**Kick-off: stainless push-pull toggle clamp for fixtures**

Our fixture customers in food and chemical plants hold parts for welding, drilling, gluing and inspection. Their present clamps rust, or hold in one direction only. We need a hand-operated toggle clamp that moves a tip in a straight line and locks at both ends of its travel, so that it can hold by pushing or by pulling. Plan for 20,000 a year.

**Use**
- Tip travel: at least 30 mm between the two locks, in one movement of the hand.
- Holding force: 1,200 N along the tip's axis, pushing or pulling, with no lasting bend.
- It stays locked under machine vibration with no hand on it.
- Locking at full load takes no more than 150 N at the handle.
- Unloaded, the handle stays where it is left in any mounting attitude, and moves with 10 N or less.
- Duty: about 500 clampings a shift. Weekly greasing is acceptable.
- Daily wash-down with warm water and mild detergent.

**Fit**
- Customers' panels have one plain 20.5 mm hole and are up to 8 mm thick. The clamp mounts in that hole alone and can be set at any angle around it.
- Tips are the customers' own M8 screws. Supply a plain one. Its reach must adjust by at least 30 mm and then lock.
- Behind the panel, everything including the handle's sweep stays within 150 mm of the panel and 110 mm above or below the hole's axis.
- Overall width: 40 mm at most, because clamps stand in rows.
- Mass: 350 g at most with the tip fitted, because many fixtures are carried by hand.

Processes and suppliers are open.

## Design

**What the loads ask**

The brief wants 1,200 N in both directions. I design for 1,330 N, about a tenth more. The plunger lies on the clamp's mid-plane, so the linkage has two sides and each carries 665 N. The second load is the hand: up to 150 N on the grip, about 64 mm from the handle's pivot.

Wash-down decides the material early. Plated carbon steel would lose its plating first in the bore and pivots, where the parts rub. I use 304 stainless for every metal piece I make and count on 205 MPa yield. Stainless galls on stainless, so pivots, bore and threads need grease.

**Where the fixed pivot goes**

The obvious toggle pivots the handle on the frame and joins it to the plunger with a connecting link. For 30 mm of travel the crank is 15 mm. A link twice that long puts the pivot 45 mm behind the plunger's pin, which itself stands some 24 mm behind the panel. A 92 mm handle then sweeps to about 161 mm, past the 150 mm limit. Swung the other way, it hits the panel.

So I turn the linkage round. The fixed pivot A sits in the nose block, 8.5 mm behind the panel. A link runs back 40 mm from A to a moving pivot B. The handle turns on B, and its short leg reaches 19 mm to the plunger's pin C. The handle is now the connecting piece, and its sweep ends about 136 mm behind the panel.

The leg gives twice its length in travel: 38 mm between dead centres, which leaves 8 mm for a bracket that is slightly off. The link cannot be much shorter. At 35 mm the leg's rounded end would touch the back of the block with the plunger out; at 40 mm there is 5 mm between them.

**Letting the plunger past its own pins**

The plunger slides through the line of A and, when drawn in, through the line of B. A through pin is impossible at either place, so each has two short pins.

At A the pins press into the block's side walls. The block is 22 mm square and the grease pocket in its bore is 11.6 mm across, so each wall is 5.2 mm. Less the pin's 0.3 mm lead-in, 4.9 mm bears. The load acts 1.8 mm outside the wall, 4.25 mm from the middle of the seat: 665 × 4.25 / (7 × 4.9² / 6) + 665 / (7 × 4.9) = 120 MPa at the edge. A 3 mm wall would see about 280 MPa and yield. A 30 mm block would add about 60 g and take the clamp past both 350 g and 40 mm width.

At B each rivet has its head outside the link and its tail rolled over inside the handle's hub. The tail ends 6.5 mm from the mid-plane. The plunger's radius is 5.475 mm, so they clear by 1 mm.

Link and handle are 3 mm strip. The link's eyes have 2.3 mm of metal on each side of the hole: 665 / (4.6 × 3) = 48 MPa on average. I estimate nearly four times that at the hole's edge, 170 to 190 MPa. In 2 mm strip it would pass 250 MPa.

**A solid stop at each end**

A toggle holds only if it goes past dead centre and rests on something solid. The link's two bars are joined by a bridge, and the bridge serves both stops. With the plunger out, a flat land on each leg lies down on it, 4° of handle past centre, which is 2.1° between leg and link. The lands are about 15 to 19 mm from B, so they travel 0.55 to 0.7 mm after dead centre, enough to cover scatter in the holes. The plunger gives back only 0.02 mm. With the plunger in, the handle's fork rests on the bridge's rear edge, 2° past centre.

For hand force, suppose the full load is already there 10° before centre. The plunger then moves 19 × sin 10° × (1 − 19/40) = 1.73 mm per radian, so the hand gives 1,330 × 1.73 / 64 = 36 N. Pin friction adds about 20 N. Before the inward centre the bracket becomes (1 + 19/40), so the same sum gives 101 N, and friction in pins, bore and spring washers adds about 40 N.

With no load something must still hold the handle. Tight rivets would do it until they wear. I put a DIN 137 spring washer between each hub and the link, pressed to 0.6 mm, where I estimate that it gives about 110 N. Each side rubs at the washer and under the rivet's head, at a mean radius of about 4.3 mm. With a friction of 0.15 the drag is 4 × 110 × 0.15 × 4.3, about 280 N mm.

**Nose, plunger and tip**

The 20.5 mm hole takes an M20 nose. The 1.5 mm pitch gives a 6 mm nut four threads, and leaves 3.3 mm of wall at the thread relief. The nose is 16 mm long: 1.5 mm of chamfer and 6 mm of nut leave 8.5 mm for the panel.

The plunger is 10.95 mm in an 11 mm bore. Drawn in, its tip still stands 3 mm ahead of the nose, so the tip's lock nut cannot strike it. The M8 thread is 46 mm deep. A bought M8 × 50 screw goes in 43.2 mm, right up to its lock nut. The plunger's rivet also stops it turning while the screw is set.

**Making 20,000 a year**

- The body is sawn from square bar, which gives the flats beside the link, then turned, threaded and drilled. A casting would still need all those cuts. The bore is reamed last, which takes off any burr of the pin holes that could reach the plunger.
- The nut is turned from hexagon bar. The plunger is turned from round bar and ground centreless.
- Link and handle halves come from progressive dies. Their pivot holes lie close to edges and bends, so they are reamed in line afterwards.
- Pins and rivets are cold headed.
- The grip is injection moulded in soft TPE.
- Spindle screw, lock nut and spring washers are bought.

**Assembly**

The handle halves are spot welded where the grip will cover them, with gauge blocks setting the fork, then reamed. The plunger goes between the legs and its rivet is rolled. The link goes round the fork, the washers slide in, and the rear rivets are set. The greased body slides over the plunger, and both front pins are pressed in through the link. Grip, mounting nut, and spindle with lock nut follow.

**Check against the brief**

- Travel 30 mm in one movement: met, just under 38 mm from stop to stop.
- 1,200 N both ways: the stresses I worked out at 1,330 N are under yield, but the link's eyes have little in hand, and their peak is only estimated: it has to be worked out before release. To be tested by proof load.
- Stays locked under vibration: load presses the handle onto its stop at both ends. To be tested.
- 150 N to lock: calculated at about 60 N pushing and 140 N pulling. To be tested.
- Handle stays put and moves with 10 N: drag is least effective near the outward lock, about 150 N mm against an estimated 35 N mm from weight. It is greatest near the inward lock, where the hand needs about 7 N. To be tested.
- 500 clampings a shift: not shown. The brief gives no total life, so I must ask for one; pivot wear and fatigue at the link's eyes can then be worked out and tested.
- Wash-down: 304 and TPE suit it, but it isn't shown that the grease lasts the week. To be tested with the customers' detergents; if it washes out, the bore and pivots need seals.
- Panel to 8 mm, one hole, any angle: met, 8.5 mm with the whole nut on full thread.
- Tip adjustment 30 mm: met, 35 mm with 8 mm of thread still engaged. The lock nut fixes it.
- 150 mm behind the panel: met, 136 mm. 110 mm above or below: met, 97 mm at worst.
- Width 40 mm: met, 34.6 mm over the mounting nut's corners.
- Mass 350 g: met, 300 g.

Some weak spots stay open. The rear rivets must be set tight: a loose one would load its hole to about 300 MPa, so production needs a check on every rivet. The handle's legs must bear on the plunger: standing free, they would see an estimated 230 MPa, so the widest gap allowed there is still to be calculated; 0.075 mm a side is drawn. The plunger must not run dry; I estimate that it sticks at mid-stroke from a friction of about 0.34. A worn linkage is riveted together and has to be scrapped; whether the buyer agrees to that is still to be asked.

Two hazards I don't leave as they are. The bridge is a pinch point, and only the grip's position keeps the hand away from it: instructions packed with each clamp must warn of it and tell users to keep the other hand off the linkage, and they aren't written yet. With the plunger in, the grip's outer end stands about 19 mm from the panel, which is too tight for gloved fingers: the room they need is missed. Before release the lever must be angled further from the panel there and tried with gloves on. The fork makes that more than a change of angle. Its edge is the inward stop and has to stay, and with the lever centred on its pivot and leaning 2° instead of 11.5° it would stand about 1 mm proud just below the grip's mouth. Fork, lever and grip have to be worked out together, and the model still lacks the greater lever angle.

design.py (build123d, millimetres) builds the pieces and their assembly, and ends with product, the parts list, where each made piece names the folder of its shop programs. Its other words: bodies: what moves as one, the first standing still; joins: how the copies of a body hold; joints: a tree, each at 0 in the pose drawn; after: joints that move first; holds_by: the pair that keeps a setting, or hand, or load; stops: copies that meet at the end of a range; loops: pins that close a linkage; order: each copy with the way it comes from, and how far; show: about six seconds of the product at work; stands: false if it is held, hung or bolted down; mounted: what a wall, door or bench holds; set: formed after fitting; comes_out: pulls right out; carries: the load of its use; yearly: how many are made in a year; spec: the ratings, loads, sizes and flows of such a product.

FILE: design.py
"""Push-pull toggle clamp with a threaded nose, stainless steel, 38 mm stroke, 1330 N holding capacity."""

from math import asin, atan2, cos, degrees, radians, sin, tan

from build123d import *


# Linkage: A is the front pin, B the rear rivets, C the plunger rivet. The body's shoulder is at x = 0.
PIVOT_X = 8.5
LINK_LENGTH = 40  # A to B
LEG_LENGTH = 19  # B to C, half the stroke
PUSH_OVER, PULL_OVER = 4, 2  # degrees that the handle goes past each dead centre
PUSH_TILT, PULL_TILT = (degrees(asin(LEG_LENGTH * sin(radians(a)) / LINK_LENGTH)) for a in (PUSH_OVER, PULL_OVER))  # of the link
PLATE = 3
BEND_R = PLATE  # the least that 304 takes

# Body
BLOCK, BLOCK_LENGTH, BLOCK_R = 22, 19, 0.4
BLOCK_FACE_D, CORNER_ANGLE = 26.5, 35  # the corners are turned off at both ends
NOSE_D, NOSE_PITCH, NOSE_LENGTH, NOSE_CHAMFER = 20, 1.5, 16, 1.5  # M20 x 1.5 - 6g, for a 20.5 panel hole
RELIEF_D, RELIEF_WIDTH = 17.7, 2  # thread relief DIN 76-B
BORE, BORE_CHAMFER = 11, 0.5
POCKET_D, POCKET_LENGTH = 11.6, 8  # holds grease, and keeps the front pins' seats off the plunger

# Mounting nut, M20 x 1.5
NUT_FLATS, NUT_HEIGHT, NUT_FACE_D, NUT_CHAMFER_ANGLE = 30, 6, 29.5, 30

# Plunger
PLUNGER_D = BORE - 0.05
PLUNGER_REACH, PLUNGER_TAIL = 86.5, 6  # from C to the tip, and to the rear end
TIP_TAPER, TIP_TAPER_LENGTH, TAIL_CHAMFER = 0.3, 2, 0.5
THREAD_DEPTH, TAP_DRILL_D, TAP_DRILL_DEPTH = 46, 6.9, 50  # M8, takes the spindle right up to its lock nut

# Spindle ISO 4017 M8 x 50, lock nut ISO 4032 M8
SPINDLE_D, SPINDLE_PITCH, SPINDLE_LENGTH = 8, 1.25, 50
HEX_FLATS, HEX_FACE_D, HEX_HEAD, LOCK_NUT_HEIGHT = 13, 12.5, 5.3, 6.8
COLLAR_D, COLLAR_HEIGHT, LOCK_NUT_MOUTH = 11.6, 0.3, 8.7  # the face under the head, and the nut's countersinks
SPINDLE_OUT, LOCK_NUT_GAP = 21, 7.5  # from the plunger's tip to the head, and to the nut

# Pins and rivets
SEAT_HOLE, RIVET_HOLE = 7, 6  # reamed: in the body, and in handle and plunger
FRONT_HOLE, REAR_HOLE = 8, 7  # reamed, in the link
PIN_PLAY, SIDE_PLAY, HEAD_PLAY = 0.08, 0.3, 0.2  # in a pivot, beside the body, and under the front pins' heads
SEAT_LENGTH, LEAD_IN = (BLOCK - POCKET_D) / 2, 0.3  # the front pin's seat takes the whole wall of the body
SEAT_D = SEAT_HOLE + 0.05  # a straight knurl, 7.2 over its crests, drawn plain
PIN_HEAD_D, RIVET_HEAD_D, HEAD_HEIGHT, HEAD_R = 9.5, 8.5, 2, 0.8
CURL_D, CURL_BORE, CURL_HEIGHT = 7.5, 4, 1.2  # the rolled tails
REAR_HOLLOW, PLUNGER_HOLLOW = 0.5, 1.5  # depth under the rolled tail

# Spring washer DIN 137 A7 between each hub and the link: 1.2 high when free, drawn flat
WASHER_BORE, WASHER_D, WASHER_THICK = 7.4, 12, 0.5
WASHER_GAP = 0.6  # each presses the link on its rivet's head with about 110 N; together they drag with about 280 N mm
LINK_Y = BLOCK / 2 + SIDE_PLAY  # the link's inner faces

# Handle half, about B: the leg points to -x and the lever up
LEG_R, HUB_R, THROAT_R = 5.5, 6, 4
LEG_Y, HUB_Y = 5.55, LINK_Y - WASHER_GAP - PLATE  # inner faces: the legs bear on the plunger, the hubs on the washers
LEG_STEP_AT, LEG_STEP_ANGLE = 6.5, 24
FORK_AT, FORK_ANGLE, FORK_LEAN = 6.5, 45, 3
LEVER_WIDTH, LEVER_LEAN, LEVER_AHEAD = 11, 11.5, 1.8
LEVER_LENGTH, LEVER_TIP_R = 86, 4
BARBS_AT, BARB_HEIGHT, BARB_LENGTH = (41, 73), 0.4, 4  # keep the grip on
PILOT_D, PILOT_AT = 3.7, 60  # locates the half in the die and in the welding jig
RAMP_AT, LAND_AT, RAMP_R = 8, 14.5, 6  # the leg's lower edge sinks to a land that lies flat on the deep bridge
LEVER = Rot(Y=LEVER_LEAN) * Pos(X=-LEVER_AHEAD)

# Link, about A. The legs land on the bridge when pushing, the fork on its rear edge when pulling.
BAR_R, EYE_R, REAR_EYE_R, EYE_BLEND_R = 5.5, 6.3, 5.8, 4
BRIDGE_FRONT = 19
BRIDGE_DEPTH = 7.5  # axis to inner face, deep enough for its bends to clear the hub
STOP_ANGLE = radians(FORK_LEAN + PULL_OVER + PULL_TILT)
BRIDGE_REAR = LINK_LENGTH - HUB_R / cos(STOP_ANGLE) - (BRIDGE_DEPTH + PLATE) * tan(STOP_ANGLE)
FRONT_NOTCH, FRONT_NOTCH_R, REAR_NOTCH_R = 2.5, 1.2, 0.6  # the reliefs reach past the wider bends

# Diameter and length of each step under a head; a rear rivet is swelled in its hub, and clamps it between shoulder and tail
RIVET_Y = LINK_Y + PLATE
PIN_Y = RIVET_Y + HEAD_PLAY
PIN_STEPS = [(FRONT_HOLE - PIN_PLAY, PIN_Y - BLOCK / 2), (SEAT_D, SEAT_LENGTH)]
REAR_STEPS = [(REAR_HOLE - PIN_PLAY, PLATE + WASHER_GAP), (RIVET_HOLE, PLATE)]
PLUNGER_STEPS = [(RIVET_HOLE - PIN_PLAY, 2 * (LEG_Y + PLATE))]

GRIP_MOUTH, GRIP_TOP, RIM_R = 27.5, 90, 0.8
PIP_D, PIP_TOP_D, PIP_HEIGHT = 9, 3, 1.6  # flat on top for the gate
NECK_WIDTH, NECK_THICK, NECK_R = 13.5, 8.5, 1.8
BULGES, FIRST_BULGE, BULGE_PITCH = 5, 42.5, 10.5
BULGE_WIDTH, BULGE_THICK, WAIST_WIDTH, BLEND_R = 23, 17.5, 19, 2.5
GRIP_PINCH = 0.25  # on each side of the lever


def hexagon(flats, height, face_d, both=True):
    """A hexagon on z = 0 with its corners turned off at the top, or at both faces."""
    drop = (flats - face_d / 2) * tan(radians(NUT_CHAMFER_ANGLE))
    with BuildPart() as part:
        with BuildSketch():
            RegularPolygon(flats / 2, 6, major_radius=False)
        extrude(amount=height)
        for z, way in [(height, -1), (0, 1)][: 1 + both]:
            with BuildSketch(Plane.XZ):
                Polygon((face_d / 2, z), (flats, z), (flats, z + way * drop), align=None)
            revolve(axis=Axis.Z, mode=Mode.SUBTRACT)
    return part.part


def make_body():
    drop = (BLOCK - BLOCK_FACE_D / 2) * tan(radians(CORNER_ANGLE))
    with BuildPart() as body:
        with BuildSketch(Plane.YZ):
            RectangleRounded(BLOCK, BLOCK, BLOCK_R)
        extrude(amount=BLOCK_LENGTH)
        for x, way in ((0, 1), (BLOCK_LENGTH, -1)):
            with BuildSketch():
                Polygon((x, BLOCK_FACE_D / 2), (x, BLOCK), (x + way * drop, BLOCK), align=None)
            revolve(axis=Axis.X, mode=Mode.SUBTRACT)
        with BuildSketch() as nose:
            Rectangle(NOSE_LENGTH, NOSE_D / 2, align=(Align.MAX, Align.MIN))
            chamfer(nose.vertices().group_by(Axis.Y)[-1].sort_by(Axis.X)[0], NOSE_CHAMFER)
            with Locations((0, RELIEF_D / 2)):
                Rectangle(RELIEF_WIDTH, NOSE_D, align=(Align.MAX, Align.MIN), mode=Mode.SUBTRACT)
        revolve(axis=Axis.X)
        with Locations(Plane.ZY.offset(NOSE_LENGTH), Plane.YZ.offset(BLOCK_LENGTH)):
            CounterSinkHole(BORE / 2, BORE / 2 + BORE_CHAMFER, counter_sink_angle=90)
        with Locations(Plane.YZ.offset(PIVOT_X)):
            Cylinder(POCKET_D / 2, POCKET_LENGTH, mode=Mode.SUBTRACT)
        with Locations(Plane.XZ * Pos(X=PIVOT_X)):
            Hole(SEAT_HOLE / 2)
    return body.part


def make_mounting_nut():
    with BuildPart() as nut:
        add(hexagon(NUT_FLATS, NUT_HEIGHT, NUT_FACE_D))
        Hole(NOSE_D / 2)
    return nut.part


def make_plunger():
    with BuildPart() as plunger:
        with BuildSketch(Plane.YZ.offset(PLUNGER_TAIL)):
            Circle(PLUNGER_D / 2)
        extrude(amount=-PLUNGER_REACH - PLUNGER_TAIL)
        tip, tail = plunger.edges().filter_by(GeomType.CIRCLE).sort_by(Axis.X)
        chamfer(tip, TIP_TAPER, TIP_TAPER_LENGTH, reference=plunger.faces().sort_by(Axis.X)[0])
        chamfer(tail, TAIL_CHAMFER)
        point = TAP_DRILL_D / 2 / tan(radians(59))
        with BuildSketch(Plane.XY * Pos(X=-PLUNGER_REACH)):
            Polygon((0, 0), (TAP_DRILL_DEPTH + point, 0), (TAP_DRILL_DEPTH, TAP_DRILL_D / 2), (0, TAP_DRILL_D / 2), align=None)
            Rectangle(THREAD_DEPTH, SPINDLE_D / 2, align=Align.MIN)
        revolve(axis=Axis.X, mode=Mode.SUBTRACT)
        with Locations(Plane.XZ):
            Hole(RIVET_HOLE / 2)
    return plunger.part


def link_bar():
    """One side bar, down to where the bridge's bend begins."""
    with BuildSketch() as bar:
        Rectangle(LINK_LENGTH, 2 * BAR_R, align=(Align.MIN, Align.CENTER))
        Circle(EYE_R)
        with Locations((BRIDGE_FRONT, BEND_R - BRIDGE_DEPTH)):
            Rectangle(LINK_LENGTH, BAR_R, align=(Align.MIN, Align.MAX), mode=Mode.SUBTRACT)
        for x, width, r in ((BRIDGE_FRONT - FRONT_NOTCH, FRONT_NOTCH, FRONT_NOTCH_R), (BRIDGE_REAR, LINK_LENGTH, REAR_NOTCH_R)):
            with Locations((x, BEND_R - BRIDGE_DEPTH + r)):
                RectangleRounded(width, BAR_R, r, align=(Align.MIN, Align.MAX), mode=Mode.SUBTRACT)
        with Locations((LINK_LENGTH, 0)):
            Circle(REAR_EYE_R)
        fillet([v for v in bar.vertices() if 0 < v.X < EYE_R or LINK_LENGTH - REAR_EYE_R < v.X < LINK_LENGTH], EYE_BLEND_R)
    return bar.sketch


def make_link():
    with BuildPart() as link:
        with BuildSketch(Plane.YZ.offset(BRIDGE_FRONT)):
            RectangleRounded(2 * (LINK_Y + PLATE), 2 * (BRIDGE_DEPTH + PLATE), BEND_R + PLATE)
            RectangleRounded(2 * LINK_Y, 2 * BRIDGE_DEPTH, BEND_R, mode=Mode.SUBTRACT)
            split(bisect_by=Plane.XZ.offset(BRIDGE_DEPTH - BEND_R))
        extrude(amount=BRIDGE_REAR - BRIDGE_FRONT)
        with BuildSketch(Plane.XZ.offset(LINK_Y), Plane.XZ.offset(-LINK_Y - PLATE)):
            add(link_bar())
        extrude(amount=PLATE)
        for x, size in ((0, FRONT_HOLE), (LINK_LENGTH, REAR_HOLE)):
            with Locations(Plane.XZ * Pos(X=x)):
                Hole(size / 2)
    return link.part


def handle_side():
    """Leg, hub and lever, seen from the side."""
    nose, slope = LEG_LENGTH + LEG_R, tan(radians(PUSH_OVER - PUSH_TILT))  # the land lies as the bridge does when locked
    land = [(-at, at * slope - BRIDGE_DEPTH) for at in (nose, LAND_AT)]
    with BuildSketch() as leg:
        Polygon((0, LEG_R), (-nose, LEG_R), *land, (-RAMP_AT, -LEG_R), (0, -HUB_R), align=None)
        fillet(leg.vertices().group_by(Axis.X)[0], LEG_R)
        fillet([v for v in leg.vertices() if -LAND_AT - 1 < v.X < -1], RAMP_R)
    with BuildSketch() as side:
        with Locations(Rot(Z=-LEVER_LEAN) * Pos(X=-LEVER_AHEAD)):
            Rectangle(LEVER_WIDTH, LEVER_LENGTH, align=(Align.CENTER, Align.MIN))
            with Locations([(0, at) for at in BARBS_AT]):
                Trapezoid(LEVER_WIDTH + 2 * BARB_HEIGHT, BARB_LENGTH, degrees(atan2(BARB_LENGTH, BARB_HEIGHT)), align=(Align.CENTER, Align.MIN))
        fillet(side.vertices().sort_by(Axis.Y)[-2:], LEVER_TIP_R)
        Rectangle(HUB_R, GRIP_MOUTH, rotation=-FORK_LEAN, align=Align.MIN)
        Circle(HUB_R)
        add(leg.sketch)
        fillet(side.vertices().sort_by_distance((-LEG_R, LEG_R))[0], THROAT_R)
    return side.sketch


def joggle(begin, at, end, y, angle):
    """The plate's section: flat at the hub from begin to at, two opposite bends, then flat with its inner face at y."""
    r = BEND_R + PLATE / 2
    first = at + r * tan(radians(angle / 2))
    second = first + (HUB_Y - y) / tan(radians(angle))
    with BuildSketch() as section:
        with BuildLine(Pos(Y=PLATE / 2)):
            FilletPolyline((begin, HUB_Y), (first, HUB_Y), (second, y), (end, y), radius=r)
        trace(line_width=PLATE)
    return section.sketch


def make_far_handle():
    root = Plane.YZ.offset(-LEG_STEP_AT)
    with BuildPart() as leg:
        with BuildSketch(Plane.XY.rotated((0, 180, 0))):
            add(joggle(0, LEG_STEP_AT, 2 * LEG_LENGTH, LEG_Y, LEG_STEP_ANGLE))
        extrude(amount=2 * LEG_R, both=True)
        split(bisect_by=root, keep=Keep.BOTTOM)
    with BuildPart() as half:
        with BuildSketch(Plane(LEVER * Plane.ZY.location)):
            add(joggle(-2 * LEG_R, FORK_AT, GRIP_TOP, 0, FORK_ANGLE))
        extrude(amount=LEVER_WIDTH, both=True)
        split(bisect_by=root)
        add(leg.part)
        with BuildSketch(Plane.XZ):
            add(handle_side())
        extrude(amount=BLOCK, both=True, mode=Mode.INTERSECT)
        with Locations(Plane.XZ, Plane.XZ * Pos(X=-LEG_LENGTH)):
            Hole(RIVET_HOLE / 2)
        with Locations(LEVER * Pos(Z=PILOT_AT) * Rot(X=90)):
            Hole(PILOT_D / 2)
    return half.part


def make_near_handle():
    return mirror(make_far_handle(), Plane.XZ)


def pin(head_d, steps, hollow=None):
    """A flat head on z = 0 and its shank below: a hollow tail rolled over, or a lead-in for pressing."""
    with BuildPart() as part:
        Cylinder(head_d / 2, HEAD_HEIGHT, align=(Align.CENTER, Align.CENTER, Align.MIN))
        fillet(part.edges().sort_by(Axis.Z)[-1], HEAD_R)
        for d, length in steps:
            with BuildSketch(part.faces().sort_by(Axis.Z)[0]):
                Circle(d / 2)
            extrude(amount=length)
        if hollow:
            with BuildSketch(part.faces().sort_by(Axis.Z)[0]):
                Circle(CURL_D / 2)
            extrude(amount=CURL_HEIGHT)
            with Locations(part.faces().sort_by(Axis.Z)[0]):
                Hole(CURL_BORE / 2, CURL_HEIGHT + hollow)
            fillet(part.edges().group_by(Axis.Z)[0], HEAD_R)
        else:
            chamfer(part.edges().sort_by(Axis.Z)[0], LEAD_IN)
    return part.part


def make_front_pin():
    return pin(PIN_HEAD_D, PIN_STEPS)


def make_rear_rivet():
    return pin(RIVET_HEAD_D, REAR_STEPS, REAR_HOLLOW)


def make_plunger_rivet():
    return pin(RIVET_HEAD_D, PLUNGER_STEPS, PLUNGER_HOLLOW)


def make_spring_washer():
    with BuildPart() as washer:
        with BuildSketch():
            Circle(WASHER_D / 2)
            Circle(WASHER_BORE / 2, mode=Mode.SUBTRACT)
        extrude(amount=WASHER_THICK)
    return washer.part


def grip_outside():
    """Five bulges of oval section, a crown with its pip, and the flat-sided neck."""
    crest, waist, last = BULGE_WIDTH / 2, WAIST_WIDTH / 2, FIRST_BULGE + (BULGES - 1) * BULGE_PITCH
    foot, pip = (NECK_THICK / 2, FIRST_BULGE - 0.7 * BULGE_PITCH), (PIP_TOP_D / 2, GRIP_TOP + PIP_HEIGHT)
    with BuildPart() as grip:
        with BuildSketch(Plane.YZ) as half:
            with BuildLine():
                Spline((crest, FIRST_BULGE), foot, tangents=((0, -1), (-1, -0.5)))
                for k in range(BULGES - 1):
                    low, mid, high = (FIRST_BULGE + (k + f) * BULGE_PITCH for f in (0, 0.5, 1))
                    TangentArc((crest, low), (waist, mid), tangent=(0, 1))
                    TangentArc((crest, high), (waist, mid), tangent=(0, -1))
                Spline((crest, last), (PIP_D / 2, GRIP_TOP), tangents=((0, 1), (-1, 0.1)))
                Spline((PIP_D / 2, GRIP_TOP), pip, tangents=((-1, 0.1), (-1, 0.3)))
                Polyline(pip, (0, pip[1]), (0, foot[1]), foot)
            make_face()
            fillet([v for v in half.vertices() if abs(v.X - waist) < 0.01], BLEND_R)
        revolve(axis=Axis.Z)
        scale(by=(1, BULGE_THICK / BULGE_WIDTH, 1), about=(0, 0, 0))
        with BuildSketch(Plane.XY.offset(GRIP_MOUTH)):
            RectangleRounded(NECK_WIDTH, NECK_THICK, NECK_R)
        extrude(amount=FIRST_BULGE - GRIP_MOUTH)
        fillet(grip.edges(Select.NEW), BLEND_R)
        fillet(grip.edges().group_by(Axis.Z)[0], RIM_R)
    return grip.part


def grip_pocket():
    with BuildPart() as pocket:
        with BuildSketch(Plane.XZ) as section:
            Rectangle(LEVER_WIDTH - 2 * GRIP_PINCH, LEVER_LENGTH, align=(Align.CENTER, Align.MIN))
            fillet(section.vertices().group_by(Axis.Y)[-1], LEVER_TIP_R)
        extrude(amount=PLATE - GRIP_PINCH, both=True)
    return pocket.part


def make_grip():
    with BuildPart() as grip:
        add(grip_outside())
        add(grip_pocket(), mode=Mode.SUBTRACT)
    return grip.part


def make_spindle():
    with BuildPart() as screw:
        with Locations((0, 0, COLLAR_HEIGHT)):
            add(hexagon(HEX_FLATS, HEX_HEAD - COLLAR_HEIGHT, HEX_FACE_D, both=False))
            Cylinder(COLLAR_D / 2, COLLAR_HEIGHT, align=(Align.CENTER, Align.CENTER, Align.MAX))
        Cylinder(SPINDLE_D / 2, SPINDLE_LENGTH, align=(Align.CENTER, Align.CENTER, Align.MAX))
        chamfer(screw.edges().sort_by(Axis.Z)[0], SPINDLE_PITCH / 2)
    return screw.part


def make_lock_nut():
    with BuildPart() as nut:
        add(hexagon(HEX_FLATS, LOCK_NUT_HEIGHT, HEX_FACE_D))
        with Locations(Plane.YX, Plane.XY.offset(LOCK_NUT_HEIGHT)):
            CounterSinkHole(SPINDLE_D / 2, LOCK_NUT_MOUTH / 2, counter_sink_angle=120)
    return nut.part


NUT_TURN, SPINDLE_TURN, LOCK_NUT_TURN = 25, 20, 50
AXIS_Z = NUT_FLATS / 2 / cos(radians(30)) * cos(radians(NUT_TURN))
AT_BODY = Pos(Z=AXIS_Z)
AT_LINK = AT_BODY * Pos(X=PIVOT_X) * Rot(Y=-PUSH_TILT)
AT_HANDLE = AT_LINK * Pos(X=LINK_LENGTH) * Rot(Y=PUSH_TILT - PUSH_OVER)
AT_PLUNGER = Pos((AT_HANDLE * Pos(X=-LEG_LENGTH)).position)
AT_TIP = AT_PLUNGER * Pos(X=-PLUNGER_REACH)
FORWARD = Rot(Y=-90)
SIDES = [Rot(X=90), Rot(X=-90)]

if __name__ == "__main__":
    front_pin, rear_rivet, washer = make_front_pin(), make_rear_rivet(), make_spring_washer()
    assembly = Compound(children=[
        AT_BODY * make_body(),  # Body-1
        AT_BODY * FORWARD * Rot(Z=NUT_TURN) * make_mounting_nut(),  # Mounting nut-1
        AT_PLUNGER * make_plunger(),  # Plunger-1
        AT_LINK * make_link(),  # Link-1
        AT_HANDLE * make_near_handle(),  # Near handle half-1
        AT_HANDLE * make_far_handle(),  # Far handle half-1
        AT_HANDLE * LEVER * make_grip(),  # Grip-1
        *[AT_LINK * side * Pos(Z=PIN_Y) * front_pin for side in SIDES],  # Front pin
        *[AT_HANDLE * side * Pos(Z=RIVET_Y) * rear_rivet for side in SIDES],  # Rear rivet
        *[AT_HANDLE * side * Pos(Z=HUB_Y + PLATE) * washer for side in SIDES],  # Spring washer
        AT_PLUNGER * Rot(X=-90) * Pos(Z=LEG_Y + PLATE) * make_plunger_rivet(),  # Plunger rivet-1
        AT_TIP * FORWARD * Pos(Z=SPINDLE_OUT) * Rot(Z=SPINDLE_TURN) * make_spindle(),  # Spindle-1
        AT_TIP * FORWARD * Pos(Z=LOCK_NUT_GAP) * Rot(Z=LOCK_NUT_TURN) * make_lock_nut(),  # Lock nut-1
    ])

HOLDING = 1330  # N
SWING = 180 + PUSH_OVER + PULL_OVER
JAMMED = LOCK_NUT_GAP * 360 / SPINDLE_PITCH  # the lock nut against the plunger
BACKED_OFF = (LOCK_NUT_GAP + LOCK_NUT_HEIGHT - SPINDLE_OUT) * 360 / SPINDLE_PITCH  # and against the head
SPINDLE_IN = BACKED_OFF - JAMMED
X, Y, FRONT, NEAR = [1, 0, 0], [0, 1, 0], [-1, 0, 0], [0, -1, 0]
NOSE_THREAD = {"d": NOSE_D, "pitch": NOSE_PITCH}
STAINLESS = {"material": "stainless steel 304", "finish": "stainless steel"}
product = {
    "name": "Push-pull toggle clamp",
    "yearly": 20000,
    "pieces": {
        "Body": {"folder": "body", **STAINLESS, "threads": [{"male": True, **NOSE_THREAD, "from": [-NOSE_LENGTH, 0, 0], "to": [-RELIEF_WIDTH, 0, 0]}]},
        "Mounting nut": {"folder": "mounting_nut", **STAINLESS, "threads": [{"male": False, **NOSE_THREAD, "from": [0, 0, 0], "to": [0, 0, NUT_HEIGHT]}]},
        "Plunger": {"folder": "plunger", **STAINLESS, "threads": [{"male": False, "d": SPINDLE_D, "pitch": SPINDLE_PITCH, "from": [-PLUNGER_REACH, 0, 0], "to": [THREAD_DEPTH - PLUNGER_REACH, 0, 0]}]},
        "Link": {"folder": "link", **STAINLESS},
        "Near handle half": {"folder": "near_handle", **STAINLESS},
        "Far handle half": {"folder": "far_handle", **STAINLESS},
        "Front pin": {"folder": "front_pin", **STAINLESS},
        "Rear rivet": {"folder": "rear_rivet", "set": True, **STAINLESS},
        "Plunger rivet": {"folder": "plunger_rivet", "set": True, **STAINLESS},
        "Grip": {"folder": "grip", "material": "TPE", "finish": "#ee3440 plastic"},
        "Spring washer": {"bought": "wave spring washer DIN137 A7, 7.4 x 12 x 0.5, free height 1.2", "material": "stainless spring steel 301", "finish": "stainless steel"},
        "Spindle": {"bought": "ISO4017 M8x50", **STAINLESS},
        "Lock nut": {"bought": "ISO4032 M8", **STAINLESS},
    },
    "bodies": {
        "frame": ["Body-1", "Front pin-1", "Front pin-2"],
        "link": ["Link-1"],
        "handle": ["Near handle half-1", "Far handle half-1", "Grip-1", "Rear rivet-1", "Rear rivet-2", "Plunger rivet-1", "Spring washer-1", "Spring washer-2"],
        "plunger": ["Plunger-1"],
        "spindle": ["Spindle-1"],
        "lock nut": ["Lock nut-1"],
        "mounting nut": ["Mounting nut-1"],
    },
    "joins": [
        ["Near handle half-1", "Far handle half-1", "weld"],  # spot welds under the grip, on gauge blocks between hubs and legs
        ["Rear rivet-1", "Near handle half-1", "stake"],
        ["Rear rivet-2", "Far handle half-1", "stake"],
        ["Plunger rivet-1", "Near handle half-1", "stake"],
        ["Front pin-1", "Body-1", "press"],  # both at once, to a stop that leaves the link free
        ["Front pin-2", "Body-1", "press"],
        ["Grip-1", "Near handle half-1", "press"],  # one sleeve stretched over both halves and their barbs
        ["Grip-1", "Far handle half-1", "press"],
    ],
    "joints": [  # stainless on stainless: pivots, bore and threads are greased against galling
        {"name": "link", "type": "hinge", "on": "frame", "moves": "link", "at": AT_LINK.position, "axis": Y},
        {"name": "plunger", "type": "slide", "on": "frame", "moves": "plunger", "at": AT_PLUNGER.position, "axis": X},
        # The work's load holds the handle on its stops; unloaded, the spring washers hold it wherever it is left
        {"name": "handle", "type": "hinge", "on": "plunger", "moves": "handle", "at": AT_PLUNGER.position, "axis": Y, "range": [0, SWING], "holds_by": ["Spring washer-1", "Link-1"]},
        # The spindle leaves its thread after 29 mm. The lock nut stands backed off, and holds it only when run up to JAMMED
        {"name": "spindle", "type": "screw", "on": "plunger", "moves": "spindle", "at": AT_TIP.position, "axis": FRONT, "pitch": SPINDLE_PITCH,
         "range": [SPINDLE_IN, SPINDLE_LENGTH * 360 / SPINDLE_PITCH], "after": {"lock nut": BACKED_OFF}, "comes_out": True, "holds_by": ["Lock nut-1", "Plunger-1"]},
        {"name": "lock nut", "type": "screw", "on": "spindle", "moves": "lock nut", "at": AT_TIP.position, "axis": X, "pitch": SPINDLE_PITCH,
         "range": [BACKED_OFF, JAMMED]},
        {"name": "mounting nut", "type": "screw", "on": "frame", "moves": "mounting nut", "at": AT_BODY.position, "axis": FRONT, "pitch": NOSE_PITCH,
         "range": [0, (NOSE_LENGTH + 1) * 360 / NOSE_PITCH], "comes_out": True},
    ],
    "loops": [{"between": ["handle", "link"], "at": AT_HANDLE.position, "axis": Y}],
    "stops": [
        {"joint": "handle", "at": 0, "between": ["Near handle half-1", "Link-1"]},
        {"joint": "handle", "at": SWING, "between": ["Near handle half-1", "Link-1"]},
        {"joint": "spindle", "at": SPINDLE_IN, "between": ["Lock nut-1", "Plunger-1"]},
        {"joint": "lock nut", "at": JAMMED, "between": ["Lock nut-1", "Plunger-1"]},
        {"joint": "mounting nut", "at": 0, "between": ["Mounting nut-1", "Body-1"]},
    ],
    "order": [
        {"group": "linkage", "steps": [
            {"put": ["Far handle half-1"]},
            {"put": ["Near handle half-1"], "from": NEAR, "travel": 20},
            {"put": ["Plunger-1"], "from": FRONT, "travel": 20},
            {"put": ["Plunger rivet-1"], "from": Y, "travel": 30},
            {"put": ["Link-1"], "from": [0, 0, -1], "travel": 25},
            {"put": ["Spring washer-1", "Spring washer-2"], "from": X, "travel": 15},
            {"put": ["Rear rivet-1"], "from": NEAR, "travel": 15},
            {"put": ["Rear rivet-2"], "from": Y, "travel": 15},
        ]},
        {"put": ["@linkage"]},
        {"put": ["Body-1"], "from": FRONT, "travel": 105},
        {"put": ["Front pin-1"], "from": NEAR, "travel": 15},
        {"put": ["Front pin-2"], "from": Y, "travel": 15},
        {"put": ["Grip-1"], "from": Plane(AT_HANDLE * LEVER).z_dir, "travel": 65},
        {"put": ["Mounting nut-1"], "from": FRONT, "travel": 130},
        {"group": "spindle", "steps": [{"put": ["Spindle-1"]}, {"put": ["Lock nut-1"], "from": X, "travel": 50}]},
        {"put": ["@spindle"], "from": FRONT, "travel": 135},
    ],
    "show": [
        {"move": {"lock nut": JAMMED}, "seconds": 1.5},
        {"move": {"handle": SWING}, "seconds": 2.5},
        {"move": {"handle": 0}, "seconds": 2.5},
    ],
    "stands": False,
    "mounted": ["Body-1"],
    "carries": [{"on": ["Spindle-1"], "newtons": HOLDING, "way": X}],
    "spec": {
        "size": [152, 35, 108],
        "grams": 300,
        "mates": [["Body-1", "M20x1.5"], ["Plunger-1", "M8"]],
        "work": [{"drive": "handle", "by": "hand", "out": "plunger", "travel": 2 * LEG_LENGTH, "newtons": HOLDING}],  # the full force only in the last degrees before each lock
        "loads": [{"on": "Spindle-1", "newtons": HOLDING, "way": X}, {"joint": "handle", "newtons": 150}],
    },
}
